**Background**

Small workshops that run high-pressure air compressors get water in their lines, which rusts valves and freezes in outdoor pipes. They need a floor-standing refrigerated compressed air dryer that works behind the compressor, its aftercooler and a filter. We expect to sell 1,000 a year.

**Goals**

- Dry 170 Nm³/h, the compressor's full delivery, arriving saturated at 40 bar and 38 °C, to a pressure dew point of 3 °C (ISO 8573-1 class 4).
- Lose no more than 0.3 bar.
- Hold the dew point at part load without icing.
- Expel condensate unattended through a 6 mm hose, with a way to shut off the drain for cleaning.
- Works cost, parts and labour, under 2,200 USD.

**Constraints**

- The upstream safety valve opens at 50 bar; air may reach 65 °C. Proof test at 1.5 times that pressure.
- The site's pipes end in G3/4 male threads, 200 mm apart, at the rear; inlet on the left seen from behind. Each may push or pull with 500 N along its axis.
- At most 600 mm wide, 750 mm deep with connections and 950 mm high, without cord and hose; at most 80 kg. It stands unbolted, with 1 m free around it.
- Indoors, 5 to 40 °C. No sweating onto the floor at 25 °C and 60 % humidity.
- 115 V, 60 Hz, from an ordinary outlet, at most 12 A running.
- Non-flammable refrigerant. No opening that admits a 12 mm test finger.

The maker builds air and refrigeration equipment. It has machining, welding, painting, sheet-metal and tube-working departments and a charging line, and buys castings, extrusions, mouldings, pressings, furnace work, cut foam, electronics and catalogue components.

The designer's answer:

## What the air asks for

170 Nm³/h is 0.061 kg/s. At 41 bar absolute it carries about 1.0 g/kg of water at 38 °C and 0.1 g/kg at 3 °C, so some 0.2 l/h must leave. Cooling it directly takes 0.061 × 1,050 × 35 W plus 130 W of condensation, 2.4 kW. If the cold outgoing air precools the incoming air, I estimate 1.03 kW, which suits a 620 W compressor on a household outlet.

The load cases are 50 bar in service, 75 bar at test, 500 N on each port, and a 40 °C room.

## Main choices

| Question | Taken | Rejected | Why it loses |
|---|---|---|---|
| Layout | Two decks: cold above, hot below | One deck | Cold parts stand in condenser air 9 K above the room (1.8 kW / 0.167 m³/s); the drain needs 94 mm under the separator |
| Structure | End panels carry both decks | Tube frame with skins | 7.8 m of 25 × 25 × 1.5 tube adds 8.6 kg, leaving less than 0.5 kg under the limit, and costs welding |
| Exchanger | Brazed plates and fins | Tube in tube | 0.5 m² per half is 16 m of 10 mm tube |
| Part load | Compressor runs on, hot gas bypass | Thermostat | The 14 kg block warms 1 K in 7 s (14 × 500 / 1,030) |
| Drain | Timed solenoid | Float | A 60 mm ball lifts 1.1 N against 5.7 N on a 1.2 mm seat; it needs a lever that sludge can jam |

## A flat exchanger at 50 bar

One block holds the precooler at the rear and the evaporator in front, split by a 3 mm divider. Each half has 12 channels, 1.5 mm high, six for each stream. Six wet channels give about 0.5 m² of plate and fin, and the air moves at about 2 m/s, which keeps the pressure loss low.

Wet air rises through the rear half, crosses the divider through its one hole and falls through the evaporator. Each stream runs between opposite corners, so the fin passages share it more evenly.

Unsupported 1.2 mm plates could not span 90 mm at 50 bar. The fins, 0.15 mm thick at 1 mm pitch, tie them: 5 × 1 / 0.15 = 33 MPa. Beyond the fins the plates span up to 9 mm: 5 × 9² / (2 × 1.2²) = 141 MPa, taken as a clamped strip. Stainless 316 survives wet air and the brazing furnace.

## Catching and expelling water

The separator is an 88.9 × 3 mm stainless pipe. Air rises in it at 0.22 m/s; a demister at this density floods near 0.1 × √(948/52) = 0.43 m/s. A 60.3 mm pipe of the same wall would give 0.51 m/s. Hoop stress in the plain wall is 5 × 85.9 / 6 = 72 MPa; it is higher beside the 24 mm inlet hole, where the stub's reinforcement is still to be calculated.

The drain boss is flush inside the lower head, so the vessel runs empty. Below it come a quarter-turn valve, a strainer and the solenoid, which opens for 2 s each minute. Most of each blow is air, at most 0.6 % of the flow.

## Steady cold, summer and winter

R404A is non-flammable. The bypass valve, set to 5.2 bar, feeds hot gas into the suction line when the load falls, so the evaporator stays near 0 °C. A pressure switch runs the fan from 20 bar and stops it at 16 bar, for cool rooms. A manual-reset switch trips at 28.8 bar and a relief valve opens at 34 bar.

The fan draws air through the rear grille and coil and blows it out at the sides. The coil's casing ends 2 mm from the rear panel, which limits recirculation. Grille holes are 11.5 mm square, to stop the test finger.

## Cold metal must not sweat

For metal at 0 °C behind 10 mm of foam in a 25 °C room, the surface is at 25 − 25 × 0.125 / 0.403 = 17.2 °C, against a dew point of 16.7 °C. The exchanger's feet are separated from it by 10 mm of phenolic laminate, and the separator's flange from the shelf by 10 mm nylon spacers. Stainless screws cross these breaks because they conduct less than plain steel.

The drain valve hangs under the cold separator and would sweat if bare. A box of the same 10 mm foam, in two parts, each glued up from flat die-cut pieces, encloses the valve, the solenoid's brass body and the hose fitting. The left part grips the solenoid's coil; the right part, which has the whole floor, so that the strainer can be drawn out downward, is held to it by hook-and-loop tape and comes off to the right; only the solenoid's coil stands out of it.

The capillary's last 0.35 m, a fifth of its length, is where I expect it to be colder than the dew point. Two turns of 3 mm foam tape put the surface there at 25 − 25 × 16.7 / 61.4 = 18.2 °C; one turn would leave it at 13.1 °C.

## Pipe loads stay off the thin panel

Each port is a brass bulkhead fitting clamped in a 3 mm stainless bracket on the shelf. The rear panel has 46 mm clearance holes. A push of 500 N, 55 mm above the shelf, puts 500 × 55 / 58 = 474 N on one M5 screw if the near foot takes it all.

## Pieces, materials and processes

| Pieces | Material | Process | What it asks of the shape |
|---|---|---|---|
| Panels, lid | Steel, 1 mm | Punch, bend, powder coat | Open corners, holes clear of bends |
| Base, shelf, switch bracket, exchanger feet, leg plates | Steel, 2 mm | The same; leg plates are spot-welded to the end panels before coating | Room for pressed-in nuts in base and shelf |
| Port bracket; fan shroud | 304, 3 mm; galvanised steel, 1 mm | Laser, bend | Flat blanks, no paint |
| Exchanger plates, frames (46,000 a year) | 316 | Blanking die | Round corners; a key notch for stacking |
| Fins | 316 | Folded strip | As high as the frame |
| Covers, divider, flange | 316 | Laser; covers also drilled | Flat faces |
| Separator shell; heads | 316 | Saw and drill; spinning | 25 mm inner knuckle |
| Stubs, drain boss, probe well; air ports | 316; brass | Turning | Sockets with 0.1 mm play |
| Pipes | Copper | Saw, CNC bending | Bend radius 2 D or more |
| Bezel, controller cover | Flame-retardant ABS | Injection moulding | 1° draft, even walls |
| Foot spacers | Phenolic laminate | Saw and drill | Plain block |
| Exchanger, separator and drain foam, gasket, labels, fascia | Foam, PET, PC | Steel-rule die | Wide webs |
| Controller board | FR4 | Machine placement | Mains kept apart from low voltage |

Compressor, coil, fan, refrigerant valves and switches, drier, demister, drain fittings, pipe foam, rocker and wiring parts are bought.

## Two decks, joined late

1. Braze the exchanger block and weld the separator. Join them to the ports, using the port bracket as a jig, and test at 75 bar.
2. Pipe the upper deck on the bench. Slide the foam sole under the exchanger before the switch bracket blocks it.
3. Fit condenser and fan to the base, then the rear panel, the hoisted upper deck and the front panel.
4. Slide in the compressor from the side and braze the decks' pipes together.
5. Fit relief valve and drain after the last torch. Evacuate, charge, insulate and wire; test, then close sides and lid.

## Check against the brief

| Target | Verdict |
|---|---|
| Dew point 3 °C at 170 Nm³/h | To be tested: estimated 3.0 °C, between 2.5 and 3.7 by how well the refrigerant boils; no margin, so a result above 3 °C means more evaporator channels than 12 |
| Loss 0.3 bar | To be tested: estimated at most 0.28 bar with the pipes' 2 mm walls (0.21 bar with 1.5 mm walls, × (19 / 18)⁵ as if all of it arose in the pipes) |
| No icing at part load | To be tested |
| 50 bar, 65 °C, 75 bar test | To be tested. With a 1.5 mm wall the copper air pipes would see 57 MPa at test on the outside of the bends, near annealed yield, so they have a 2 mm wall (57 × 1.5 / 2 = 43 MPa), at some cost in pressure loss; the exchanger plates' strip sum gives 211 MPa at test, over annealed 316's yield of about 205, so they must become 1.5 mm thick (135 MPa, 1.5 kg more). The drain valve and solenoid, fitted after that test, are rated at 50 bar; their makers must prove them at 75. What 65 °C air does to the refrigerant's pressure is to be worked out |
| Ports G3/4, 200 mm apart, inlet left | Met |
| 500 N on a port | Missed unbolted; bracket to be tested: with both ports loaded, the bracket web sees 135 MPa with rigid corners, 260 if they turn freely, against about 210 yield, so the corners' stiffness must be worked out first, or the web made 4 mm thick (at most 260 × (3 / 4)² = 146 MPa). Unbolted, the 71 kg cabinet slides at about 280 N (friction 0.4), or tips at about 415 N if its feet catch (697 × 320 / 535), so the site's pipes need anchors or the cabinet floor bolts, for which its 1 mm bottom flanges are still to be checked |
| Size | Met: 520 × 678 × 840 mm over ports, rocker and lid screws |
| 80 kg | Met: 71 kg |
| 5 to 40 °C room | To be tested: about 24 bar estimated at 40 °C |
| No sweating | To be tested, with 0.5 K margin on the 10 mm foam (17.2 against 16.7 °C), which also encloses the drain valve, and 1.5 K on the capillary's tape; the drain solenoid's coil and the capillary before its tape are bare, and whichever of them drips will need foam too |
| 12 A | Met: 700 W / 115 V = 6.1 A, or 7 A at a power factor of 0.87 |
| Non-flammable refrigerant | Met; R404A has a high warming potential and some markets restrict it, so we need to know where you will sell |
| 12 mm finger | Met: the grilles stop it, and so does a plate in each corner leg, where it could otherwise pass up beside the base; the widest gap at the plate is 7 mm |
| Unattended drain, 6 mm hose, shut-off | Met: 3.3 ml collects between blows, and the 1.2 mm seat passes some 60 ml/s; the shut-off lever is behind the lid, the right panel and the foam cover |
| 2,200 USD | Not costed; quotes and labour hours have to be added up. Served by panels as frame, bought refrigeration parts, and blanking dies only for the exchanger's many leaves |

Both decks must be propped if an end panel comes off, or they fall. A warning on both sides of each end panel says so, beside the screws that hold the upper deck. That doesn't remove the hazard: posts under both decks have yet to be designed.

Two more weaknesses stay open. The coil has no filter, so dust will raise its pressure; the rear grille needs a washable one that the fan can draw through. There is no service hatch: reaching the drier means removing the lid and the left panel, six screws, and the drain's shut-off takes as many on the right. Will that do for cleaning, or must we add a hatch?

The model that follows has neither pipe anchors nor floor bolts, and its release waits for one or the other. For the port loads, will the sites anchor their pipes, or may we bolt the cabinet down?

design.py (build123d, millimetres) builds the pieces and their assembly, and ends with product, the parts list, where each made piece names the folder of its shop programs. Its other words: bodies: what moves as one, the first standing still; joins: how the copies of a body hold; joints: a tree, each at 0 in the pose drawn; holds_by: the pair that keeps a setting, or hand, or load; cables: drawn only; order: each copy with the way it comes from, and how far; show: about six seconds of the product at work; yearly: how many are made in a year; spec: the ratings, loads, sizes and flows of such a product. Part 1 of 3:

FILE: design.py
"""Refrigerated compressed air dryer: 170 Nm3/h at 40 bar and 38 C, dew point 3 C, 115 V 700 W."""
from math import cos, radians, tan

from build123d import *


# Cabinet; every sheet is bent at an inside radius of its thickness
WIDTH, DEPTH, HEIGHT = 520, 640, 835
SKIN, PLATE = 1, 2  # panels; base, shelf and brackets
END, CORNER, RETURN = 65, 15, 20  # end panel: depth, upright radius, return flange
LEG, LID_H, LID_GAP, SEAM = 55, 20, 4, 1
MESH, PITCH, GRILLE, GRILLE_Z = 11.5, 15, (25, 22), 268  # a 12 mm finger does not pass
LID_SCREW = (223, 243)
INNER_Y, LIP_X, SIDE_TOP = DEPTH / 2 - END, WIDTH / 2 - RETURN, HEIGHT - LID_H - LID_GAP
LIP, LEDGE, LEDGE_Z = 62, 45, SIDE_TOP - 2 * SKIN  # end panel's inner flanges
LIP_TOP = LEDGE_Z - 0.3
SIDE_RIM, SIDE_EAR, SIDE_SCREW, PEG = 16, 38, (230, 222), (250, 170)
SIDE_STOP, PEG_SLOT = RETURN - 0.5, (9, 6.5)  # a side panel's upright rims meet the lips as its slots come over the pegs
BASE_Z, SHELF_Z, TRAY_RIM, TRAY_X, TRAY_Y, FRAME_Y = 85, 480, 30, LIP_X - SKIN, 315, (240, 205)
BASE_LIP, BASE_LIP_Z = (258, 430), LEG - 1  # reach, length and top of the lip over which a side panel hangs
REAR_GRILLE, PORT_HOLE, CORD_AT, HOSE_AT = (22, 20), 46, (180, 600), (218, 130)
CLEAR = {3: 3.4, 4: 4.5, 5: 5.5, 6: 6.6}  # ISO 273 medium
WIDE = {5: 6.5, 6: 7}  # where holes meet across bends, welds or pipes
LOCK = {5: (5.1, 9.2, 1.2), 6: (6.1, 11.8, 1.6)}  # DIN 127 B spring washers: bore, outside, thickness
CLINCH = {3: (4.2, 6.3, 1.5), 5: (6.4, 8.7, 2), 6: (8.7, 11, 4)}  # self-clinching nuts: shank, body, height

# Controls; the label's face is z = 0 of bezel, board and rocker
LABEL, LABEL_AT, FILM = (250, 87), (87, 685), 0.25
BEZEL, BEZEL_H, BEZEL_AT, FASCIA, FASCIA_T = (78, 36), 6, (86, 696), (66, 26), 0.25
ROCKER, ROCKER_AT, TILT = (32, 25), (171, 685), 8
BEZEL_CUT, ROCKER_CUT = (71, 29), (22.2, 30.2)  # standard instrument and rocker cut-outs
WALL, ROOT, DRAFT, WINDOW, BOSS_X, FASCIA_Z = 2, 0.6, 1, (54, 22), 31.5, 5.2
BOARD, BOARD_T, BOARD_Z, COVER, COVER_H, WIRE_GAP = (112, 84), 2, -8, (120, 92), 26, (104, 19)
GASKET, GASKET_T, SQUEEZE = 6, 3, 1  # foam under the cover's rim
TERMINAL_X, TERMINAL_Y = {"supply": (-46, -38.5), "drain": (-21, -13.5), "alarm": (4, 11.5), "probe": (40, 45)}, -35
MODULE, MODULE_AT = (34, 20, 15), (-35.5, 26.5)  # 5 V supply on the board's back
DRIVER_SLOT = 5  # in the cover, over each terminal's screws
STRIP_AT, STRIP_PITCH, STRIP_EAR, STRIP_Z, STRIP_COVER, EAR_T = (30, -232), 12, 36, 9, (54, 32, 21), 3  # on the shelf
BAR_AT, BAR_H, BAR_WAYS, BAR_PITCH, BAR_EAR = (140, -240), 9, 12, 7, 50  # the earth bar
FUSE_AT, FUSE_D, CORD_X, CORD_Y, CORD_D, HOSE_D = (200, -160), 15, 228, -130, 9.6, 6
EARTH_X, EARTH_Y, SHELF_EARTH = 170, INNER_Y - LEDGE / 2, (200, -195)

# Heat exchanger: air-to-air half at the rear, evaporator at the front
LEAF, LEAF_R, LEAF_T, GAP_T, DIVIDER_T, COVER_T, CHANNELS = (100, 290), 10, 1.2, 1.5, 3, 8, 12
GALLERY, GALLERY_D, FIELD, HEADER = (25, 120), 20, (90, 202), 8  # HEADER: the wedge's rise to the middle, where the plate spans it
FIN_T, FIN_PITCH, FIN_COUNT, FIN_L = 0.15, 1, 89, 200
KEY, MARK, NOTCH = (LEAF[0] / 2, 128), (0, LEAF[1] / 2), 6  # notches in the rim
COVER_LEG, FOOT_BOLT, FOOT, FOOT_SCREW, FOOT_SLOT = 27, (25, -160), (150, 28, 32), (65, 21), (12, 6)
HALF = CHANNELS * (GAP_T + LEAF_T) - LEAF_T
STACK = 2 * COVER_T + 2 * HALF + DIVIDER_T
HX_X, HX_Y, HX_Z = -25, 10, 655  # middle of its rear face
WET_X, DRY_X, LOW_Z, HIGH_Z = HX_X + GALLERY[0], HX_X - GALLERY[0], HX_Z - GALLERY[1], HX_Z + GALLERY[1]  # at the top the streams have changed sides
STUB_D, STUB_L, STUB_HOLE, SOCKET, PLAY = 28, 22, 24, 15, 0.1  # PLAY: the gap of a brazed socket
EDGE, FOAM, HOSE_FOAM, SUCTION_BORE = 0.5, 10, 9, 11
BREAK, UNDER_LEAF = 10, HX_Z - LEAF[1] / 2 - SHELF_Z  # BREAK: the plastic between cold metal and what carries it

# Separator, air ports and drain
SEP_X, SEP_Y, SEP_Z, SHELL_D, SHELL_T, SHELL_L = 140, -30, 440, 88.9, 3, 200  # DN80 pipe
HEAD_T, KNUCKLE, HEAD_H = 3, 25, 33
FLANGE_D, FLANGE_T, FLANGE_Z, FLANGE_SCREW, SHELF_HOLE = 140, 3, SHELF_Z + BREAK, 44, 100
WELL_D, WELL_L, WELL_OUT, PROBE_D, WELL_BORE, PROBE_L, PAD_Z, PAD_H = 12, 45, 20, 6, 6.2, 38, 575, 50
PORT_AF, PORT_L, PORT_Y, PORT_PITCH, PORT_THREAD, PORT_RELIEF, DRAIN_THREAD = 36, 70, 280, 200, 17, 6, 12
G34, G14 = (26.44, 1.814, 24.6), (13.16, 1.337, 11.8)  # ISO 228 threads: major, pitch, core hole
BULKHEAD, PORT_NECK, PORT_TAIL, PORT_NUT = (30, 1.5), 32, 27, 6  # M30 x 1.5 behind the hexagon, for the locknut
OUT_X, DRAIN_Z, DRAIN_SEAT = WET_X - PORT_PITCH, SEP_Z - HEAD_H - STUB_L, 1.2  # the solenoid's seat keeps the hose under 8 bar while it blows
PORT_BRACKET, PORT_T, PORT_SCREWS, BRACKET_FOOT, BRACKET_SCREW = (274, 100, 85), 3, (42, 87), 32, 20

# Condenser, fan and compressor
COIL_Y, COIL_Z, COIL_FIN, TUBE_PITCH, TUBE_ROWS, TUBE_OUT = 276, 250, (64, 288), 36, 8, 15
COIL_X, COIL_FRONT, COIL_BACK, COIL_RIM = 175, 205, DEPTH / 2 - SKIN - 2, 22  # its casing ends 2 from the rear grille
COIL_FOOT_Y, SHROUD_SCREW, SHROUD_H = (222, 300), (COIL_X + 13, 110), 292
FAN_D, FAN_HOLE, FAN_SCREW, FAN_GRIP = 250, 260, 117, SKIN + PLATE + LOCK[5][2]
POT, POT_AT, POT_FOOT, MOUNT_H, PROCESS_TUBE = (220, 170, 200), (-30, -110), (95, 75), 22, (-20, 0, 230)

# Pipework: outside, wall and bend radius
AIR, SUCTION, GAS, HOT, FINE = (22, 2, 44), (12.7, 0.8, 26), (8, 0.8, 18), (6.35, 0.8, 18), (3, 0.7, 10)
LAP, TEE, TEE_PITCH, FLARE = 10, 18, 60, (11.11, 1.27)  # TEE: from a tee's middle to its mouths; 1/4 in SAE flare, 7/16-20 UNF
DRIER_D, DRIER_L, DRIER_Y, LANE_X, LANE_Y, TEE_Z, VALVE_X = 24, 110, -45, -215, -285, 680, -110  # DRIER_Y: its inlet
CORD_CLIP, PIPE_CLIP, DRIER_CLIP = (CORD_D, 1.2, 13), (GAS[0], 2, 13), (DRIER_D, 2, 21)  # bore, wall with lining, reach to the screw
BAND, BAND_T, CLIP_SLIT = 12, 0.8, 0.2
CLIP_FOOT, CORD_FOOT = (2 * t + CLIP_SLIT for t in (BAND_T, CORD_CLIP[1]))
LONG_POST, SHORT_POST, TIE, TIE_REACH, TIE_Z = 40, 25, (4.8, 1.3), 13, (310, 345)
HOT_X, HOT_Z, BRANCH_X = -125, SHELF_Z - PLATE - LONG_POST - GAS[0] / 2 - PIPE_CLIP[1], -172  # what is hot stays 80 or more behind the side grilles
TEE_Y = {name: -130 + k * TEE_PITCH for k, name in enumerate(("hot gas", "high", "fan", "relief", "service"))}
HOT_CLIP_Y, SEAT = (-170, TEE_Y["fan"] + TEE_PITCH / 2), TEE - LAP
SWITCH, SWITCH_Z, SWITCH_BRACKET, SWITCH_HOLE, FLARE_Z, FLARE_L = (44, 60, 80), 515, (104, 110), 24, -6, 16
SWITCH_X, SWITCH_Y = BRANCH_X + SWITCH[1] / 2, (TEE_Y["high"], TEE_Y["fan"])
SUCTION_AT, DISCHARGE_AT, POT_STUB_Y, RISER_Y = (DRY_X, 240), (-70, 180), -212, -245
TOP_TUBE, LOW_TUBE = (COIL_Z + s * TUBE_PITCH * (TUBE_ROWS - 1) / 2 for s in (1, -1))
REAR_SEAT, FRONT_SEAT, TUBE_END = HX_Y + STUB_L - SOCKET, HX_Y - STACK - STUB_L + SOCKET, -COIL_X - SKIN - TUBE_OUT
LOOP_R, LOOPS, LOOP_RISE = 30, 5, 4  # of the capillary
ROUTES = {
    "wet pipe": [(WET_X, FRONT_SEAT, LOW_Z), (WET_X, -185, LOW_Z), (SEP_X, -185, LOW_Z), (SEP_X, SEP_Y - SHELL_D / 2 - STUB_L + SOCKET, LOW_Z)],
    "dry pipe": [(SEP_X, SEP_Y, SEP_Z + SHELL_L + HEAD_H + STUB_L - SOCKET), (SEP_X, SEP_Y, HIGH_Z), (SEP_X, 120, HIGH_Z), (WET_X, 120, HIGH_Z), (WET_X, REAR_SEAT, HIGH_Z)],
    "outlet pipe": [(DRY_X, REAR_SEAT, LOW_Z), (DRY_X, 120, LOW_Z), (OUT_X, 120, LOW_Z), (OUT_X, PORT_Y + SOCKET, LOW_Z)],
    "condenser inlet": [(TUBE_END + LAP, COIL_Y, TOP_TUBE), (LANE_X, COIL_Y, TOP_TUBE), (LANE_X, COIL_Y, HOT_Z), (HOT_X, COIL_Y, HOT_Z), (HOT_X, TEE_Y["service"] + SEAT, HOT_Z)],
    "condenser tail": [(TUBE_END + LAP, COIL_Y, LOW_TUBE), (LANE_X, COIL_Y, LOW_TUBE), (LANE_X, DRIER_Y - LAP, LOW_TUBE)],
    "discharge pipe": [(HOT_X, TEE_Y["hot gas"] - SEAT, HOT_Z), (HOT_X, RISER_Y, HOT_Z), (HOT_X, RISER_Y, DISCHARGE_AT[1]),
                       (DISCHARGE_AT[0], RISER_Y, DISCHARGE_AT[1]), (DISCHARGE_AT[0], POT_STUB_Y + LAP, DISCHARGE_AT[1])],
    "hot gas pipe": [(HOT_X - SEAT, TEE_Y["hot gas"], HOT_Z), (BRANCH_X, TEE_Y["hot gas"], HOT_Z), (BRANCH_X, LANE_Y, HOT_Z), (VALVE_X, LANE_Y, HOT_Z), (VALVE_X, LANE_Y, TEE_Z - 25)],
    "upper suction pipe": [(WET_X, FRONT_SEAT, HIGH_Z), (WET_X, -140, HIGH_Z), (DRY_X, LANE_Y, HIGH_Z), (DRY_X, LANE_Y, TEE_Z + SEAT)],
    "lower suction pipe": [(DRY_X, LANE_Y, TEE_Z - SEAT), (DRY_X, LANE_Y, SUCTION_AT[1]), (DRY_X, POT_STUB_Y + LAP, SUCTION_AT[1])],
    "switch line": [(HOT_X - SEAT, 0, HOT_Z), (BRANCH_X, 0, HOT_Z), (BRANCH_X, 0, SWITCH_Z + FLARE_Z - FLARE_L)],
}
CAPILLARY_START, CAPILLARY_LEAD, CROSSING_Z = (LANE_X, DRIER_Y - DRIER_L + LAP, LOW_TUBE), 60, 290
LOOP_Y, CAPILLARY_Y, CAPILLARY_Z = CAPILLARY_START[1] - CAPILLARY_LEAD, LANE_Y + SUCTION[0] / 2 + HOSE_FOAM + FINE[0] / 2, LOW_TUBE + LOOPS * LOOP_RISE
CAPILLARY_TAIL = [(LANE_X, LOOP_Y, CAPILLARY_Z), (LANE_X, CAPILLARY_Y, CAPILLARY_Z), (LANE_X, CAPILLARY_Y, CROSSING_Z), (DRY_X, CAPILLARY_Y, CROSSING_Z),
                  (DRY_X, CAPILLARY_Y, LOW_Z), (DRY_X, FRONT_SEAT, LOW_Z)]

UP, DOWN = (Align.CENTER, Align.CENTER, Align.MIN), (Align.CENTER, Align.CENTER, Align.MAX)
X, Y, Z = Vector(1, 0, 0), Vector(0, 1, 0), Vector(0, 0, 1)
SIDES = (1, -1)


def facing(point, way):
    """A place whose z axis points along way."""
    return Plane(point, x_dir=Y if abs(way.X) else X, z_dir=way).location


def four(x, y):
    return [(a * x, b * y) for b in SIDES for a in SIDES]


def strip(plane, points, t, length, radii=None):
    """Bent sheet: points follow the middle of its thickness, and it reaches length / 2 to each side of plane."""
    with BuildPart() as sheet:
        with BuildSketch(plane):
            with BuildLine():
                FilletPolyline(*points, radius=radii or 1.5 * t)
            trace(line_width=t)
        extrude(amount=length / 2, both=True)
    return sheet.part


def channel(plane, width, rim, t, length):
    """A web whose outer face lies on the plane's x axis, with a flange down at each end."""
    x = (width - t) / 2
    return strip(plane, [(-x, -rim), (-x, -t / 2), (x, -t / 2), (x, -rim)], t, length)


def angle(length, height, foot):
    """A bracket along x: the upright's outer face on y = 0, the foot toward +y."""
    return strip(Plane.YZ, [(PLATE / 2, height), (PLATE / 2, PLATE / 2), (foot, PLATE / 2)], PLATE, length)


def pierce(places, d):
    """Holes through the sheet at each place."""
    with Locations(*places):
        Cylinder(d / 2, 12, mode=Mode.SUBTRACT)


def grille(place, counts):
    with Locations(place), GridLocations(PITCH, PITCH, *counts):
        Box(MESH, MESH, 4 * SKIN, mode=Mode.SUBTRACT)


def rod(point, way, d, length, mode=Mode.ADD):
    with Locations(facing(point, way)):
        Cylinder(d / 2, length, align=UP, mode=mode)


def drill(point, way, d, depth):
    """A blind hole that ends in the drill's point."""
    rod(point, way, d, depth, Mode.SUBTRACT)
    with Locations(facing(Vector(point) + way * depth, way)):
        Cone(d / 2, 0, d / 2 / tan(radians(59)), align=UP, mode=Mode.SUBTRACT)


def hexagon(z, across, height):
    with Locations((0, 0, z)):
        add(Solid.extrude(Face(Wire.make_polygon([(across / 2 / cos(radians(30)) * X).rotate(Axis.Z, 60 * k) for k in range(6)])), (0, 0, height)))


def pipe(points, d, wall, radius):
    """Bent tube, with its first point as the origin."""
    with BuildPart() as tube:
        with BuildLine() as path:
            FilletPolyline(*[Vector(p) - Vector(points[0]) for p in points], radius=radius)
        with BuildSketch(Plane((0, 0, 0), z_dir=Vector(points[1]) - Vector(points[0]))):
            Circle(d / 2)
            if wall:
                Circle(d / 2 - wall, mode=Mode.SUBTRACT)
        sweep(path=path.line)
    return tube.part


# M5 fasteners, each in a clinch nut: their kind, where they bear, the thickness they pass, and the pieces that hold the nuts
def frame_screws(z, end):
    return [facing((s * LIP_X, end * y, z - TRAY_RIM / 2), s * X) for s in SIDES for y in FRAME_Y]


FLIP, HALF_TURN = Rot(180, 0, 0), Rot(0, 0, 180)
PORTS = Pos(WET_X - PORT_PITCH / 2, PORT_Y + PORT_NECK, SHELF_Z) * HALF_TURN
PORT_FEET = [(s * (PORT_BRACKET[0] / 2 - BRACKET_SCREW), y) for y in PORT_SCREWS for s in SIDES]
FLANGE_FEET = [Pos(SEP_X + x, SEP_Y + y, SHELF_Z) for x, y in four(FLANGE_SCREW, FLANGE_SCREW)]
FIXINGS = {
    "front base": ("Screw", frame_screws(BASE_Z, -1), SKIN + PLATE, ["Base-1"] * 4),
    "rear base": ("Screw", frame_screws(BASE_Z, 1), SKIN + PLATE, ["Base-1"] * 4),
    "front shelf": ("Screw", frame_screws(SHELF_Z, -1), SKIN + PLATE, ["Shelf-1"] * 4),
    "rear shelf": ("Screw", frame_screws(SHELF_Z, 1), SKIN + PLATE, ["Shelf-1"] * 4),
    "sides": ("Screw", [Pos(x, y, SIDE_TOP) for x, y in four(*SIDE_SCREW)], 2 * SKIN, ["Rear panel-1"] * 2 + ["Front panel-1"] * 2),
    "condenser": ("Screw", [Pos(s * SHROUD_SCREW[0], y, BASE_Z + SKIN) for y in COIL_FOOT_Y for s in SIDES], SKIN + PLATE, ["Base-1"] * 4),
    "shroud": ("Screw", [facing((x, COIL_FRONT - SKIN, COIL_Z + z), -Y) for x, z in four(*SHROUD_SCREW)], 2 * SKIN, ["Condenser-1"] * 4),
    "fan": ("Screw", [facing((x, COIL_FRONT - FAN_GRIP, COIL_Z + z), -Y) for x, z in four(FAN_SCREW, FAN_SCREW)], FAN_GRIP, ["Fan shroud-1"] * 4),
    "exchanger": ("Screw", [Pos(HX_X + x, HX_Y - STACK / 2 + y, SHELF_Z + PLATE) for x, y in four(FOOT_SCREW[0], STACK / 2 + BREAK + FOOT_SCREW[1])], 2 * PLATE, ["Shelf-1"] * 4),
    "switches": ("Screw", [Pos(SWITCH_X + BRACKET_SCREW, y, SHELF_Z + PLATE) for y in SWITCH_Y], 2 * PLATE, ["Shelf-1"] * 2),
    "cord clip": ("Screw", [Pos(CORD_X - CORD_CLIP[2], CORD_Y, SHELF_Z + CORD_FOOT)], CORD_FOOT + PLATE, ["Shelf-1"]),
    "ports": ("Bracket screw", [PORTS * Pos(x, y, PORT_T) for x, y in PORT_FEET], PORT_T + PLATE, ["Shelf-1"] * 4),
    "separator": ("Separator screw", [place * Pos(0, 0, BREAK + FLANGE_T) for place in FLANGE_FEET], FLANGE_T + BREAK + PLATE, ["Shelf-1"] * 4),
    "hot line": ("Long post", [Pos(HOT_X - PIPE_CLIP[2], y, SHELF_Z - PLATE) * FLIP for y in HOT_CLIP_Y], PLATE, ["Shelf-1"] * 2),
    "capillary": ("Long post", [Pos(LANE_X + 2 * LOOP_R - TIE_REACH, LOOP_Y, BASE_Z)], PLATE, ["Base-1"]),
    "drier": ("Short post", [Pos(LANE_X + DRIER_CLIP[2], DRIER_Y - DRIER_L / 2, BASE_Z) * HALF_TURN], PLATE, ["Base-1"]),
}
SCREWS = [(use, place, grip, host) for use, (_, places, grip, hosts) in FIXINGS.items() for place, host in zip(places, hosts)]
POT_BOLTS = [Pos(POT_AT[0] + x, POT_AT[1] + y, BASE_Z) for x, y in four(*POT_FOOT)]
PEGS = [Pos(x, y, BASE_LIP_Z - PLATE) for x, y in four(*PEG)]
STRIP_SCREWS = [Pos(x + s * ear, y, SHELF_Z) for (x, y), ear in ((STRIP_AT, STRIP_EAR), (BAR_AT, BAR_EAR)) for s in SIDES]
FRONT, REAR, RIGHT, LID = Pos(0, -DEPTH / 2), Pos(0, DEPTH / 2) * HALF_TURN, Pos(WIDTH / 2, 0), Pos(0, 0, HEIGHT)

# Earth studs: the piece, the place of the ring with its tail along x, and the sheet; the first is the cord's own
SIDE_EARTH = facing(((WIDTH - SIDE_EAR) / 2, PEG[1], SIDE_TOP - SKIN), -Z) * Rot(0, 0, 90)
EARTHS = [
    ("Shelf-1", Pos(*SHELF_EARTH, SHELF_Z), PLATE),
    ("Shelf-1", Pos(*SHELF_EARTH, SHELF_Z) * Pos(-22, 0) * Rot(0, 0, -90), PLATE),
    ("Base-1", Pos(EARTH_X, -EARTH_Y, BASE_Z), PLATE),
    ("Front panel-1", facing((EARTH_X, -EARTH_Y, LEDGE_Z), -Z) * HALF_TURN, SKIN),
    ("Rear panel-1", facing((EARTH_X, EARTH_Y, LEDGE_Z), -Z) * Rot(0, 0, 90), SKIN),
    ("Side panel-1", SIDE_EARTH, SKIN),
    ("Side panel-2", HALF_TURN * SIDE_EARTH, SKIN),
    ("Lid-1", facing((STRIP_AT[0], SEAM + SKIN - INNER_Y, HEIGHT - LID_H / 2 - SKIN), Y), SKIN),
]


def fasteners(kind):
    return [(use, place) for use, place, _, _ in SCREWS if FIXINGS[use][0] == kind]


def nut_holes(host):
    return [place * Pos(0, 0, -grip) for _, place, grip, piece in SCREWS if piece == host]


def stud_holes(host, origin=Pos()):
    return [origin.inverse() * place for piece, place, _ in EARTHS if piece == host]

# ---- Cabinet
def end_panel():
    """A deep tray that stands on the floor, its face on y = 0."""
    h, x, back, lip, flat = SKIN / 2, (WIDTH - SKIN) / 2, END - SKIN / 2, LIP_X - SKIN / 2, 2 * LIP_X - 4  # flat: the brake's punch passes between the lips
    with BuildPart() as panel:
        add(strip(Plane.XY.offset(HEIGHT / 2), [(-LIP_X - SKIN, back), (-x, back), (-x, h), (x, h), (x, back), (LIP_X + SKIN, back)],
                  SKIN, HEIGHT - 4 * SKIN, [3 * h, CORNER - h, CORNER - h, 3 * h]))
        for s in SIDES:  # lips for base and shelf
            add(strip(Plane.XY.offset((LEG + PLATE + LIP_TOP) / 2), [(s * (LIP_X + 5), back), (s * lip, back), (s * lip, END + LIP)], SKIN, LIP_TOP - LEG - PLATE))
        add(strip(Plane.YZ, [(END, h), (h, h), (h, HEIGHT - h), (CORNER, HEIGHT - h)], SKIN, flat))
        with BuildSketch(Plane.XY.offset(HEIGHT)):  # the top flange covers the rounded corners
            with Locations((0, END)):
                RectangleRounded(WIDTH, 2 * END, CORNER)
            with Locations((0, END / 2)):
                Rectangle(WIDTH, END - 4 * SKIN, mode=Mode.INTERSECT)
        extrude(amount=-SKIN)
        add(strip(Plane.YZ, [(END / 2, HEIGHT - h), (back, HEIGHT - h), (back, LEDGE_Z + h), (END + LEDGE, LEDGE_Z + h)], SKIN, flat))  # ledge
        with Locations((0, END + LEDGE, LEDGE_Z)):  # under load its ears bear on the lips
            Box(2 * LIP_X + 6, LEDGE - 4 * SKIN, SKIN, align=(Align.CENTER, Align.MAX, Align.MIN))
        pierce([facing((s * LIP_X, DEPTH / 2 - y, z - TRAY_RIM / 2), X) for s in SIDES for y in FRAME_Y for z in (BASE_Z, SHELF_Z)], WIDE[5])
        pierce([(s * LID_SCREW[0], DEPTH / 2 - LID_SCREW[1], LEDGE_Z) for s in SIDES], CLINCH[6][0])
        pierce([(s * SIDE_SCREW[0], DEPTH / 2 - SIDE_SCREW[1], LEDGE_Z) for s in SIDES], CLINCH[5][0])
    return panel.part


def make_front_panel():
    with BuildPart() as panel:
        add(end_panel())
        with BuildSketch(Plane.XZ):
            for at, cut in ((BEZEL_AT, BEZEL_CUT), (ROCKER_AT, ROCKER_CUT)):
                with Locations(at):
                    Rectangle(*cut)
        extrude(amount=-SKIN, mode=Mode.SUBTRACT)
        pierce(stud_holes("Front panel-1", FRONT), 5)
    return panel.part


def make_rear_panel():
    with BuildPart() as panel:
        add(end_panel())
        with BuildSketch(Plane.XZ):
            for (x, z), d in (((WET_X, LOW_Z), PORT_HOLE), ((OUT_X, LOW_Z), PORT_HOLE), (CORD_AT, 16.5), (HOSE_AT, 12.5)):
                with Locations((-x, z)):
                    Circle(d / 2)
        extrude(amount=-SKIN, mode=Mode.SUBTRACT)
        pierce(stud_holes("Rear panel-1", REAR), 5)
        grille(facing((0, 0, COIL_Z), Y), REAR_GRILLE)
    return panel.part


def make_side_panel():
    h, length = SKIN / 2, 2 * (INNER_Y - SEAM)
    with BuildPart() as panel:
        add(strip(Plane.XZ, [(-SIDE_RIM, LEG + h), (-h, LEG + h), (-h, SIDE_TOP - h), (-SIDE_RIM, SIDE_TOP - h)], SKIN, length - 4 * SKIN))
        add(channel(Plane((0, 0, (LEG + SIDE_TOP) / 2), x_dir=Y, z_dir=-Z), length, SIDE_STOP, SKIN, SIDE_TOP - LEG - 4 * SKIN))
        with Locations((-SIDE_EAR / 2 - SKIN, 0, SIDE_TOP)):  # rests on the ledges
            Box(SIDE_EAR - 2 * SKIN, 2 * SIDE_SCREW[1] + 20, SKIN, align=DOWN)
        pierce([(SIDE_SCREW[0] - WIDTH / 2, s * SIDE_SCREW[1], SIDE_TOP) for s in SIDES], WIDE[5])
        pierce(stud_holes("Side panel-1", RIGHT), 5)
        with BuildSketch(Plane.XY.offset(LEG)), Locations(*[(PEG[0] - WIDTH / 2, s * PEG[1]) for s in SIDES]):
            SlotOverall(*PEG_SLOT, rotation=90)
        extrude(amount=SKIN, mode=Mode.SUBTRACT)
        grille(facing((0, 0, GRILLE_Z), X), GRILLE)
    return panel.part


def make_lid():
    length = 2 * (INNER_Y - SEAM)
    with BuildPart() as lid:
        add(channel(Plane.XZ, WIDTH, LID_H, SKIN, length - 4 * SKIN))
        add(channel(Plane.YZ, length, LID_H, SKIN, WIDTH - 4 * SKIN))
        pierce(four(*LID_SCREW), WIDE[6])
        pierce(stud_holes("Lid-1", LID), 5)
    return lid.part


LEG_PLATE, LEG_PLATE_Z = (16, 12, 56), 62


def make_leg_plate():  # it stops a finger from passing up a corner leg, beside the base
    return angle(*LEG_PLATE)


def make_base():
    h, x, rim = PLATE / 2, TRAY_X - PLATE / 2, BASE_Z - LEG - PLATE
    with BuildPart() as base:
        add(channel(Plane.XZ.shift_origin((0, 0, BASE_Z)), 2 * TRAY_X, rim, PLATE, 2 * TRAY_Y - 4 * PLATE))
        add(channel(Plane.YZ.shift_origin((0, 0, BASE_Z)), 2 * TRAY_Y, rim, PLATE, 2 * TRAY_X - 4 * PLATE))
        for s in SIDES:
            add(strip(Plane.XZ, [(s * x, LEG + 10), (s * x, BASE_LIP_Z - h), (s * BASE_LIP[0], BASE_LIP_Z - h)], PLATE, BASE_LIP[1]))
        pierce(nut_holes("Base-1"), CLINCH[5][0])
        pierce(POT_BOLTS, CLINCH[6][0])
        pierce([*PEGS, *stud_holes("Base-1")], 5)
    return base.part


def make_shelf():
    middle, length = (0, (TRAY_Y - INNER_Y) / 2, SHELF_Z), TRAY_Y + INNER_Y
    with BuildPart() as shelf:
        add(channel(Plane(middle, x_dir=X, z_dir=-Y), 2 * TRAY_X, TRAY_RIM, PLATE, length - 4 * PLATE))
        add(channel(Plane(middle, x_dir=Y, z_dir=X), length, TRAY_RIM, PLATE, 2 * TRAY_X - 4 * PLATE))
        pierce(nut_holes("Shelf-1"), CLINCH[5][0])
        pierce([(SEP_X, SEP_Y, SHELF_Z)], SHELF_HOLE)
        pierce([(BRANCH_X, y, SHELF_Z) for y in SWITCH_Y], SWITCH_HOLE)
        pierce(STRIP_SCREWS, CLINCH[3][0])
        pierce(stud_holes("Shelf-1"), 5)
        pierce([(*FUSE_AT, SHELF_Z)], FUSE_D + 0.5)
    return shelf.part


def make_port_bracket():  # locknuts clamp the ports to its web; bare stainless, since it is the jig in which they are brazed
    width, depth, height = PORT_BRACKET
    h, x, gap = PORT_T / 2, (width - PORT_T) / 2, 2 * PORT_T
    with BuildPart() as bracket:
        add(strip(Plane.XY.offset((height + gap + PORT_T) / 2), [(-x, depth), (-x, h), (x, h), (x, depth)], PORT_T, height - gap - PORT_T))
        for s in SIDES:
            add(strip(Plane.XZ.offset(-depth / 2 - gap), [(s * x, height), (s * x, h), (s * (width / 2 - BRACKET_FOOT), h)], PORT_T, depth - 2 * gap))
        pierce([facing((s * PORT_PITCH / 2, 0, LOW_Z - SHELF_Z), Y) for s in SIDES], BULKHEAD[0] + 0.5)
        pierce(PORT_FEET, WIDE[6])
    return bracket.part


SWITCH_SCREWS = (25, 60)  # above a pressure switch's underside


def make_switch_bracket():
    half = TEE_PITCH / 2
    with BuildPart() as bracket:
        add(angle(*SWITCH_BRACKET, BRACKET_FOOT))
        pierce([facing((s * half, 0, SWITCH_Z - SHELF_Z + z), Y) for s in SIDES for z in SWITCH_SCREWS], CLEAR[4])
        pierce([(s * half, BRACKET_SCREW) for s in SIDES], WIDE[5])
    return bracket.part


def make_exchanger_foot():  # its screws lie beside the pipes, in slots that take up the stack's tolerance
    with BuildPart() as foot:
        add(angle(*FOOT))
        pierce([facing((s * FOOT_BOLT[0], 0, HX_Z + FOOT_BOLT[1] - SHELF_Z), Y) for s in SIDES], WIDE[6])
        with BuildSketch(), Locations(*[(s * FOOT_SCREW[0], FOOT_SCREW[1]) for s in SIDES]):
            SlotOverall(*FOOT_SLOT, rotation=90)
        extrude(amount=PLATE, mode=Mode.SUBTRACT)
    return foot.part


def make_foot_spacer():  # it covers the exchanger's cold leg and keeps the foot warm
    with BuildPart() as spacer:
        Box(LEAF[0], UNDER_LEAF, BREAK)
        pierce([(s * FOOT_BOLT[0], 0) for s in SIDES], CLEAR[6])
    return spacer.part


# ---- Controller
def make_label():
    with BuildPart() as label:
        with BuildSketch():
            RectangleRounded(*LABEL, 1)
            for at, cut in ((BEZEL_AT, BEZEL_CUT), (ROCKER_AT, ROCKER_CUT)):
                with Locations(Vector(at) - Vector(LABEL_AT)):
                    RectangleRounded(cut[0] + 1.2, cut[1] + 1.2, 0.5, mode=Mode.SUBTRACT)
        extrude(amount=FILM)
    return label.part


WARNING, WARNING_AT = (40, 40), (222, 430)  # on the end panels' lips, below the shelf's screws


def make_deck_warning():  # it reads: prop both decks before you undo these screws
    with BuildPart() as warning:
        with BuildSketch():
            RectangleRounded(*WARNING, 1)
        extrude(amount=FILM)
    return warning.part


def make_fascia():  # the digits shine through it, and the keys are pressed through it
    with BuildPart() as fascia:
        with BuildSketch():
            RectangleRounded(FASCIA[0] - 0.4, FASCIA[1] - 0.4, 1)
        extrude(amount=FASCIA_T)
    return fascia.part


def make_bezel():
    back, skirt = FASCIA_Z - WALL, [size - 0.6 for size in BEZEL_CUT]
    with BuildPart() as bezel:
        with BuildSketch():
            RectangleRounded(*BEZEL, 3)
        extrude(amount=BEZEL_H, taper=DRAFT)
        fillet(bezel.edges().group_by(Axis.Z)[-1], 1)
        with BuildSketch():  # hollow behind
            RectangleRounded(BEZEL[0] - 2 * WALL, BEZEL[1] - 2 * WALL, 1)
        extrude(amount=back, taper=DRAFT, mode=Mode.SUBTRACT)
        with BuildSketch(Plane.XY.offset(back)):  # the skirt locates it in the cut-out
            RectangleRounded(*skirt, 2)
        extrude(amount=-back - 3, taper=DRAFT)
        with BuildSketch(Plane.XY.offset(-3)):
            RectangleRounded(skirt[0] - 3, skirt[1] - 3, 1)
        extrude(amount=back + 3, taper=DRAFT, mode=Mode.SUBTRACT)
        with BuildSketch(Plane.XY.offset(FASCIA_Z)):
            RectangleRounded(*FASCIA, 1)
        extrude(amount=BEZEL_H, mode=Mode.SUBTRACT)
        with BuildSketch(Plane.XY.offset(back)):
            RectangleRounded(*WINDOW, 1)
        extrude(amount=WALL, mode=Mode.SUBTRACT)
        with Locations(*[(s * BOSS_X, 0, BOARD_Z) for s in SIDES]):  # screw bosses
            Cone(2.8, 3, back - BOARD_Z, align=UP)
            Cone(1.2, 1.1, back - BOARD_Z, align=UP, mode=Mode.SUBTRACT)
        groove = bezel.faces().filter_by(Plane.XY).filter_by_position(Axis.Z, back - 0.1, back + 0.1).sort_by(lambda f: f.bounding_box().size.X)[-1]
        fillet(groove.edges(), ROOT)
    return bezel.part


def cover_room():
    with BuildPart() as room:
        with BuildSketch():
            RectangleRounded(COVER[0] - 2 * WALL, COVER[1] - 2 * WALL, 3)
        extrude(amount=COVER_H - WALL, taper=DRAFT)
        fillet(room.edges().group_by(Axis.Z)[-1], ROOT)
        with BuildSketch(Plane.XZ.offset(COVER[1] / 2)):  # the wires leave here
            Trapezoid(*WIRE_GAP, 87, align=(Align.CENTER, Align.MIN))
        extrude(amount=-2 * WALL)
    return room.part


RIM_Z = -FILM - SKIN - GASKET_T + SQUEEZE
WELL_FLOOR = RIM_Z - BOARD_Z + BOARD_T  # from the cover's rim to the board's back


def make_cover_gasket():  # it takes up the tolerances between bezel, panel and cover
    with BuildPart() as gasket:
        with BuildSketch():
            RectangleRounded(COVER[0] - WALL + GASKET, COVER[1] - WALL + GASKET, 7)
            RectangleRounded(COVER[0] - WALL - GASKET, COVER[1] - WALL - GASKET, 1, mode=Mode.SUBTRACT)
        extrude(amount=GASKET_T)
    return gasket.part


def make_controller_cover():  # its rim bears on the gasket and its wells on the board
    with BuildPart() as cover:
        with BuildSketch():
            RectangleRounded(*COVER, 3 + WALL)
        extrude(amount=COVER_H, taper=DRAFT)
        fillet(cover.edges().group_by(Axis.Z)[-1], WALL + ROOT)
        add(cover_room(), mode=Mode.SUBTRACT)
        with Locations(*[(s * BOSS_X, 0, WELL_FLOOR) for s in SIDES]):
            Cone(5, 5.4, COVER_H - WALL - WELL_FLOOR, align=UP)
            Cylinder(1.65, WALL, align=UP, mode=Mode.SUBTRACT)
            with Locations((0, 0, WALL)):
                Cone(3.4, 3.8, COVER_H - WALL - WELL_FLOOR, align=UP, mode=Mode.SUBTRACT)
        ceiling = cover.faces().filter_by(Plane.XY).filter_by_position(Axis.Z, COVER_H - WALL - 0.1, COVER_H - WALL + 0.1)[0]
        fillet(ceiling.inner_wires().edges(), ROOT)
        with BuildSketch(Plane.XY.offset(COVER_H)):  # it is wired through these, with the cover on
            for a, b in TERMINAL_X.values():
                with Locations((-(a + b) / 2, TERMINAL_Y)):
                    SlotCenterToCenter(b - a, DRIVER_SLOT)
        extrude(amount=-WALL, mode=Mode.SUBTRACT)
    return cover.part


def make_controller_board():
    with BuildPart() as board:
        Box(*BOARD, BOARD_T, align=UP)
        pierce([(s * BOSS_X, 0) for s in SIDES], 3.2)
    return board.part


# ---- Heat exchanger. Wet air runs diagonally between the lower gallery at +x and the upper at -x, dry air and refrigerant between the other two
GALLERIES = four(*GALLERY)
CROSSOVER, MOUTHS = GALLERIES[1], [GALLERIES[0], *GALLERIES[2:]]  # open in the divider; open in the covers


def leaf(t, holes, notches=(KEY,)):
    """A bar of the stacking nest runs in the notch at KEY, so that a leaf goes in only the right way round."""
    with BuildPart() as plate:
        with BuildSketch():
            RectangleRounded(*LEAF, LEAF_R)
            with Locations(*holes):
                Circle(GALLERY_D / 2, mode=Mode.SUBTRACT)
            with Locations(*notches):
                Circle(NOTCH / 2, mode=Mode.SUBTRACT)
        extrude(amount=t)
    return plate.part


def make_exchanger_plate():
    return leaf(LEAF_T, GALLERIES)


def make_exchanger_divider():  # only the wet air crosses it
    return leaf(DIVIDER_T, [CROSSOVER])


def make_exchanger_frame():  # one channel; funnels and wedges spread the flow between opposite corners, and the wedges' tips locate the fin
    x, y = FIELD[0] / 2, FIELD[1] / 2
    header = [(x, y), (0, y + HEADER), *[(s * GALLERY_D / 2 - GALLERY[0], GALLERY[1]) for s in SIDES], (-x, y + HEADER)]
    with BuildPart() as frame:
        add(leaf(GAP_T, GALLERIES, (KEY, (KEY[0], -KEY[1]), MARK)))  # every second frame is turned over, which MARK shows from outside
        with BuildSketch() as room:
            Polygon(*header, *[(-u, -v) for u, v in header], align=None)
            fillet(room.vertices().filter_by(lambda v: abs(v.Y) < GALLERY[1]), 1)
        extrude(amount=GAP_T, mode=Mode.SUBTRACT)
    return frame.part


def make_exchanger_fin():  # a corrugated strip, brazed to the plates on both sides
    with BuildPart() as fin:
        with BuildSketch(Plane.XZ):
            with Locations(*[(k * FIN_PITCH, GAP_T / 2) for k in range(FIN_COUNT)]):
                Rectangle(FIN_T, GAP_T)
            with Locations(*[((k + 0.5) * FIN_PITCH, FIN_T / 2 if k % 2 else GAP_T - FIN_T / 2) for k in range(FIN_COUNT - 1)]):
                Rectangle(FIN_PITCH, FIN_T)
        extrude(amount=-FIN_L)
    return fin.part


def cover_blank(hole):
    with BuildPart() as cover:
        with BuildSketch():
            with Locations((0, -COVER_LEG / 2)):
                RectangleRounded(LEAF[0], LEAF[1] + COVER_LEG, LEAF_R)
            with Locations(*MOUTHS):
                Circle(hole / 2, mode=Mode.SUBTRACT)
            with Locations(KEY):
                Circle(NOTCH / 2, mode=Mode.SUBTRACT)
        extrude(amount=COVER_T)
    return cover.part


def make_exchanger_cover():
    with BuildPart() as cover:
        add(cover_blank(STUB_HOLE))
        for s in SIDES:
            rod((s * FOOT_BOLT[0], FOOT_BOLT[1]), Z, 6, COVER_T, Mode.SUBTRACT)
    return cover.part


def stub(bore, socket, depth=SOCKET, spigot=COVER_T):
    """Its shoulder lies on z = 0, and its spigot below."""
    with BuildPart() as boss:
        rod((0, 0, 0), Z, STUB_D, STUB_L)
        rod((0, 0, 0), -Z, STUB_HOLE - PLAY, spigot)
        chamfer(boss.edges().group_by(Axis.Z)[0] + boss.edges().group_by(Axis.Z)[-1], EDGE)
        rod((0, 0, STUB_L), -Z, bore, STUB_L + spigot, Mode.SUBTRACT)
        rod((0, 0, STUB_L), -Z, socket, depth, Mode.SUBTRACT)
    return boss.part


def make_air_stub():
    return stub(AIR[0] - 2 * AIR[1], AIR[0] + PLAY)


def make_suction_stub():
    return stub(SUCTION_BORE, SUCTION[0] + PLAY)


def make_drain_boss():  # flush with the inside of the head, so that the separator runs empty
    return stub(G14[2], G14[0], DRAIN_THREAD, HEAD_T)


SPRAY = (12, 14)  # the room into which the capillary sprays


def make_capillary_stub():
    with BuildPart() as boss:
        add(stub(FINE[0] + PLAY, FINE[0] + PLAY))
        drill((0, 0, -COVER_T), Z, *SPRAY)
    return boss.part


def make_exchanger_wrap():  # it reaches down to the shelf, and shuts the room under the stack
    x, top, bottom = (LEAF[0] + FOAM) / 2, (LEAF[1] + FOAM) / 2, SHELF_Z - HX_Z
    return strip(Plane.XY, [(-x, bottom), (-x, top), (x, top), (x, bottom)], FOAM, STACK + 2 * FOAM, LEAF_R + FOAM / 2)


def make_exchanger_pad():
    with BuildPart() as pad:
        with BuildSketch() as outline:
            Rectangle(*LEAF)
            fillet(outline.vertices().group_by(Axis.Y)[-1], LEAF_R)
            with Locations(*MOUTHS):
                Circle(STUB_D / 2 - 0.5, mode=Mode.SUBTRACT)  # it grips the stubs
            with Locations(*[(2 * x, y) for x, y in MOUTHS]):  # slits, to pass the brazed pipes
                Rectangle(2 * GALLERY[0], 1, mode=Mode.SUBTRACT)
        extrude(amount=FOAM)
    return pad.part


def make_exchanger_sole():  # foam under the stack, between the covers' legs
    with BuildPart() as sole:
        Box(LEAF[0], STACK - 2 * COVER_T, FOAM, align=UP)
    return sole.part


# ---- Separator and air pipes
def make_separator_shell():
    with BuildPart() as shell:
        rod((0, 0, 0), Z, SHELL_D, SHELL_L)
        rod((0, 0, 0), Z, SHELL_D - 2 * SHELL_T, SHELL_L, Mode.SUBTRACT)
        rod((0, 0, LOW_Z - SEP_Z), -Y, STUB_HOLE, SHELL_D, Mode.SUBTRACT)
        rod((0, 0, LOW_Z - SEP_Z), X, WELL_D + PLAY, SHELL_D, Mode.SUBTRACT)
    return shell.part


def make_separator_head():  # its crown lies on z = 0
    r = (SHELL_D - HEAD_T) / 2
    with BuildPart() as head:
        with BuildSketch(Plane.XZ):
            with BuildLine():
                FilletPolyline((STUB_HOLE / 2, HEAD_T / 2), (r, HEAD_T / 2), (r, HEAD_H), radius=KNUCKLE + HEAD_T / 2)
            trace(line_width=HEAD_T)
        revolve(axis=Axis.Z)
    return head.part


def make_separator_flange():
    with BuildPart() as flange:
        rod((0, 0, 0), Z, FLANGE_D, FLANGE_T)
        pierce([(0, 0)], SHELL_D + 0.3)
        pierce(four(FLANGE_SCREW, FLANGE_SCREW), WIDE[5])
    return flange.part


def make_probe_well():
    with BuildPart() as well:
        rod((0, 0, 0), -Z, WELL_D, WELL_L)
        chamfer(well.edges().filter_by(GeomType.CIRCLE), EDGE)
        drill((0, 0, 0), -Z, WELL_BORE, PROBE_L)
    return well.part


CAP_L, SLEEVE_Z = SHELF_Z - PLATE - SEP_Z, FLANGE_Z + FLANGE_T + FOAM  # CAP_L: of the shell, under each head's lagging
SLEEVE_L, SLEEVE_SEAM, SLEEVE_WINDOWS = SEP_Z + SHELL_L - CAP_L - SLEEVE_Z, 0.5, ((-90, 40, 30), (0, 18, 16))  # windows: bearing, degrees, height

def make_separator_sleeve():
    r = (SHELL_D + FOAM) / 2
    with BuildPart() as sleeve:
        with BuildSketch(Plane.XZ.rotated((0, 0, 180 + SLEEVE_SEAM / 2))):
            with Locations((r, SLEEVE_L / 2)):
                Rectangle(FOAM, SLEEVE_L)
        revolve(axis=Axis.Z, revolution_arc=360 - SLEEVE_SEAM)
        for bearing, arc, height in SLEEVE_WINDOWS:
            with BuildSketch(Plane.XZ.rotated((0, 0, bearing - arc / 2))):
                with Locations((r, LOW_Z - SLEEVE_Z)):
                    Rectangle(2 * FOAM, height)
            revolve(axis=Axis.Z, revolution_arc=arc, mode=Mode.SUBTRACT)
    return sleeve.part

JACKET, JACKET_AT = (40, 106, 62), (7, 25, -42)  # the room inside, in which the drain lever can turn


def drain_box(mode):
    """A foam box of which mode keeps or takes away the part left of the valve's axis and above the floor; its hook-and-loop tape is left out."""
    with BuildPart() as jacket:
        with Locations(JACKET_AT):
            Box(*[side + 2 * FOAM for side in JACKET])
            Box(*JACKET, mode=Mode.SUBTRACT)
        rod((0, 0, 0), -Z, 25.5, 2 * FOAM, Mode.SUBTRACT)  # for the valve's hexagon
        rod((0, SOLENOID_Y + SOLENOID_L, OUTLET_Z), Y, HOSE_D, 40, Mode.SUBTRACT)
        with Locations((-18, SOLENOID_Y + SOLENOID_L / 2, OUTLET_Z)):  # it grips the solenoid's coil
            Box(FOAM + 2, 36, 32, mode=Mode.SUBTRACT)
        with Locations((0, 0, JACKET_AT[2] - JACKET[2] / 2)):
            Box(100, 400, 100, align=(Align.MAX, Align.CENTER, Align.MIN), mode=mode)
    return jacket.part


def make_drain_jacket():  # the left part, which stays on the solenoid
    return drain_box(Mode.INTERSECT)


def make_drain_cover():  # the right part with the whole floor, which comes off to free lever and strainer
    return drain_box(Mode.SUBTRACT)


def make_air_port():  # a bulkhead fitting: G3/4 in the hexagon, which takes the second spanner, and the pipe's socket at z = 0
    lead_in = (BULKHEAD[0] - PORT_TAIL) / 2
    with BuildPart() as port:
        with BuildSketch(Plane.XZ):
            Polygon((0, 0), (PORT_TAIL / 2, 0), (PORT_TAIL / 2, SOCKET), (BULKHEAD[0] / 2, SOCKET + lead_in), (BULKHEAD[0] / 2, PORT_NECK), (0, PORT_NECK), align=None)
        revolve(axis=Axis.Z)
        hexagon(PORT_NECK, PORT_AF, PORT_L - PORT_NECK)
        rod((0, 0, 0), Z, AIR[0] - 2 * AIR[1], PORT_L, Mode.SUBTRACT)
        rod((0, 0, 0), Z, AIR[0] + PLAY, SOCKET, Mode.SUBTRACT)
        rod((0, 0, PORT_L), -Z, G34[2], PORT_THREAD + PORT_RELIEF, Mode.SUBTRACT)
        rod((0, 0, PORT_L), -Z, G34[0], PORT_THREAD, Mode.SUBTRACT)
    return port.part


INLET_L, HEADER_L = PORT_Y + SOCKET - REAR_SEAT, TEE_PITCH - 2 * SEAT


def straight(d, wall, length):
    with BuildPart() as tube:
        rod((0, 0, 0), Z, d, length)
        rod((0, 0, 0), Z, d - 2 * wall, length, Mode.SUBTRACT)
    return tube.part


def make_inlet_pipe():
    return straight(*AIR[:2], INLET_L)


def make_wet_pipe():
    return pipe(ROUTES["wet pipe"], *AIR)


def make_dry_pipe():
    return pipe(ROUTES["dry pipe"], *AIR)


def make_outlet_pipe():
    return pipe(ROUTES["outlet pipe"], *AIR)


# ---- Fan shroud and refrigerant pipes
def make_fan_shroud():  # its flaps close the room in front of the fins
    with BuildPart() as shroud:
        add(channel(Plane.YZ, SHROUD_H, COIL_Y - COIL_FIN[0] / 2 - COIL_FRONT + 5, SKIN, 2 * COIL_X - 2))
        Box(2 * (COIL_X + COIL_RIM), SHROUD_H - 4 * SKIN, SKIN, align=DOWN)
        pierce([(0, 0)], FAN_HOLE)
        pierce(four(*SHROUD_SCREW), CLEAR[5])
        pierce(four(FAN_SCREW, FAN_SCREW), CLINCH[5][0])
    return shroud.part


def make_condenser_inlet():
    return pipe(ROUTES["condenser inlet"], *GAS)


def make_header_pipe():  # from tee to tee
    return straight(*GAS[:2], HEADER_L)


def make_condenser_tail():
    return pipe(ROUTES["condenser tail"], *GAS)


def make_discharge_pipe():
    return pipe(ROUTES["discharge pipe"], *GAS)


def make_hot_gas_pipe():
    return pipe(ROUTES["hot gas pipe"], *HOT)


def make_upper_suction_pipe():
    return pipe(ROUTES["upper suction pipe"], *SUCTION)


def make_lower_suction_pipe():
    return pipe(ROUTES["lower suction pipe"], *SUCTION)


def make_switch_line():
    return pipe(ROUTES["switch line"], *FINE)


def make_capillary():
    with BuildPart() as tube:
        with BuildLine() as path:
            Line((0, 0, 0), (0, -CAPILLARY_LEAD, 0))
            add(Pos(LOOP_R, -CAPILLARY_LEAD) * Rot(0, 0, 180) * Edge.make_helix(LOOP_RISE, LOOPS * LOOP_RISE, LOOP_R))
            FilletPolyline(*[Vector(p) - Vector(CAPILLARY_START) for p in CAPILLARY_TAIL], radius=FINE[2])
        with BuildSketch(Plane.XZ):
            Circle(FINE[0] / 2)
            Circle(FINE[0] / 2 - FINE[1], mode=Mode.SUBTRACT)
        sweep(path=path.line)
    return tube.part


# ---- Bought units
def make_compressor():
    with BuildPart() as pot:
        with BuildSketch(Plane.XY.offset(MOUNT_H - 6)):
            SlotOverall(*POT[:2])
        extrude(amount=POT[2])
        fillet(pot.edges().filter_by(Plane.XY), 35)
        with Locations((0, 0, MOUNT_H - 7)):
            Box(2 * POT_FOOT[0] + 34, 2 * POT_FOOT[1] + 34, 3)
        pierce([(x, y, MOUNT_H - 7) for x, y in four(*POT_FOOT)], 16)
        with Locations((POT[0] / 2 + 10, 0, 100)):  # relay, protector and capacitor
            Box(50, 64, 70)
        with Locations((-20, 0, 125)):
            Box(110, 90, 110, mode=Mode.SUBTRACT)
        for (x, z), (d, wall, _) in ((SUCTION_AT, SUCTION), (DISCHARGE_AT, GAS)):
            mouth = (x - POT_AT[0], POT_STUB_Y - POT_AT[1], z - BASE_Z)
            rod(mouth, Y, d + 2, 40)
            rod(mouth, Y, d + PLAY, LAP, Mode.SUBTRACT)
            rod(mouth, Y, d - 2 * wall, 70, Mode.SUBTRACT)
        rod(PROCESS_TUBE, -Z, HOT[0] + 2, 20)  # for charging, and for the gauge by which the bypass valve is set
        rod(PROCESS_TUBE, -Z, HOT[0] + PLAY, 60, Mode.SUBTRACT)
    return pot.part


def make_compressor_mounts():
    with BuildPart() as mounts, Locations(*four(*POT_FOOT)):
        Cylinder(13, MOUNT_H - 8.5, align=UP)
        Cylinder(8, MOUNT_H - 2, align=UP)
        with Locations((0, 0, MOUNT_H - 5.5)):
            Cylinder(11, 3.5, align=UP)
        Cylinder(4.5, MOUNT_H, align=UP, mode=Mode.SUBTRACT)
    return mounts.part


def make_compressor_sleeves():
    with BuildPart() as sleeves, Locations(*four(*POT_FOOT)):
        Cylinder(4.5, MOUNT_H, align=UP)
        with Locations((0, 0, MOUNT_H)):
            Cylinder(10, 2, align=DOWN)
        Cylinder(CLEAR[6] / 2, MOUNT_H, align=UP, mode=Mode.SUBTRACT)
    return sleeves.part


def make_condenser():
    front, back, height, reach = COIL_FRONT - COIL_Y, COIL_BACK - COIL_Y, 2 * (COIL_Z - BASE_Z), COIL_X + 24
    rows = [TOP_TUBE - COIL_Z - k * TUBE_PITCH for k in range(TUBE_ROWS)]
    turns = [(SIDES[k % 2] * reach, 0, z) for k in range(TUBE_ROWS - 1) for z in rows[k:k + 2]]
    snake = [(TUBE_END, 0, rows[0]), *turns, (TUBE_END, 0, rows[-1])]
    with BuildPart() as coil:
        for s in SIDES:
            add(channel(Plane((s * COIL_X, (front + 2 * SKIN + back) / 2, 0), x_dir=s * Z, z_dir=-Y), height, COIL_RIM, SKIN, back - front - 2 * SKIN))
            add(strip(Plane.XY, [(s * (COIL_X + SKIN / 2), 0), (s * (COIL_X + SKIN / 2), front + SKIN / 2), (s * (COIL_X + COIL_RIM), front + SKIN / 2)], SKIN, height - 4 * SKIN))
        pierce([(s * SHROUD_SCREW[0], y - COIL_Y, -height / 2) for y in COIL_FOOT_Y for s in SIDES], CLEAR[5])
        pierce([facing((x, front, z), Y) for x, z in four(*SHROUD_SCREW)], CLINCH[5][0])
        with GridLocations(14, 0, 25, 1):
            Box(2, *COIL_FIN)
        with Locations(*[(0, back, s * (COIL_FIN[1] - SKIN) / 2) for s in SIDES]):  # the casing is shut above and below, so that the fan draws only room air
            Box(2 * COIL_X, back + COIL_FIN[0] / 2, SKIN, align=(Align.CENTER, Align.MAX, Align.CENTER))
        with Locations(snake[0]):
            add(pipe(snake, GAS[0] + 2, None, 16))
            add(pipe(snake, GAS[0] + PLAY, None, 16), mode=Mode.SUBTRACT)
    return coil.part


GUARD_R, GUARD_H = 138, 55


def make_fan_guard():  # with the motor's stator and terminal box; its feet lie on z = 0
    reach = Vector(FAN_SCREW, FAN_SCREW).length
    with BuildPart() as guard:
        with BuildSketch(Plane.XZ):
            with Locations(*[(r, GUARD_H) for r in range(GUARD_R, 45, -10)], *[(GUARD_R, z) for z in range(5, GUARD_H, 10)]):
                Rectangle(2, 2)
        revolve(axis=Axis.Z)
        for k in range(4):
            add(strip(Plane.XZ.rotated((0, 0, 45 + 90 * k)), [(30, GUARD_H + 1.5), (GUARD_R + 1.5, GUARD_H + 1.5), (GUARD_R + 1.5, 1), (reach + 8, 1)], 2, 12))
        pierce(four(FAN_SCREW, FAN_SCREW), CLEAR[5])
        rod((0, 0, GUARD_H - 15), Z, 84, 40)
        rod((0, 0, 0), Z, 10, GUARD_H)
    return guard.part


def make_fan_rotor():
    with BuildPart() as rotor:
        with PolarLocations(FAN_D / 4 + 14, 5), Locations(Rot(28, 0, 0)):
            Box(FAN_D / 2 - 28, 80, 1.5)
        Cylinder(FAN_D / 2, 60, mode=Mode.INTERSECT)
        rod((0, 0, -22), Z, 90, 60)
        rod((0, 0, 0), Z, 10.1, GUARD_H, Mode.SUBTRACT)
        rod((0, 0, -0.2), Z, 10.1, 1, Mode.SUBTRACT)
    return rotor.part


def make_filter_drier():
    with BuildPart() as drier:
        with BuildSketch(Plane.XZ):
            r, out, into = DRIER_D / 2, FINE[0] / 2 + PLAY / 2, GAS[0] / 2 + PLAY / 2
            Polygon((into, 0), (into + 1, 0), (into + 1, LAP), (r, 22), (r, DRIER_L - 24), (out + 1, DRIER_L - LAP), (out + 1, DRIER_L), (out, DRIER_L),
                    (out, DRIER_L - LAP), (r - 1, DRIER_L - 25), (r - 1, 23), (into, LAP), align=None)
        revolve(axis=Axis.Z)
    return drier.part


def make_tee(run, branch):  # its run lies along z and its branch points to -x; each socket has a stop
    ends = ((Z, run), (-Z, run), (-X, branch))
    with BuildPart() as tee:
        for way, (d, _, _) in ends:
            rod((0, 0, 0), way, d + 2, TEE)
        for way, (d, wall, _) in ends:
            rod((0, 0, 0), way, d - 2 * wall, TEE, Mode.SUBTRACT)
            rod(way * SEAT, way, d + PLAY, LAP, Mode.SUBTRACT)
    return tee.part
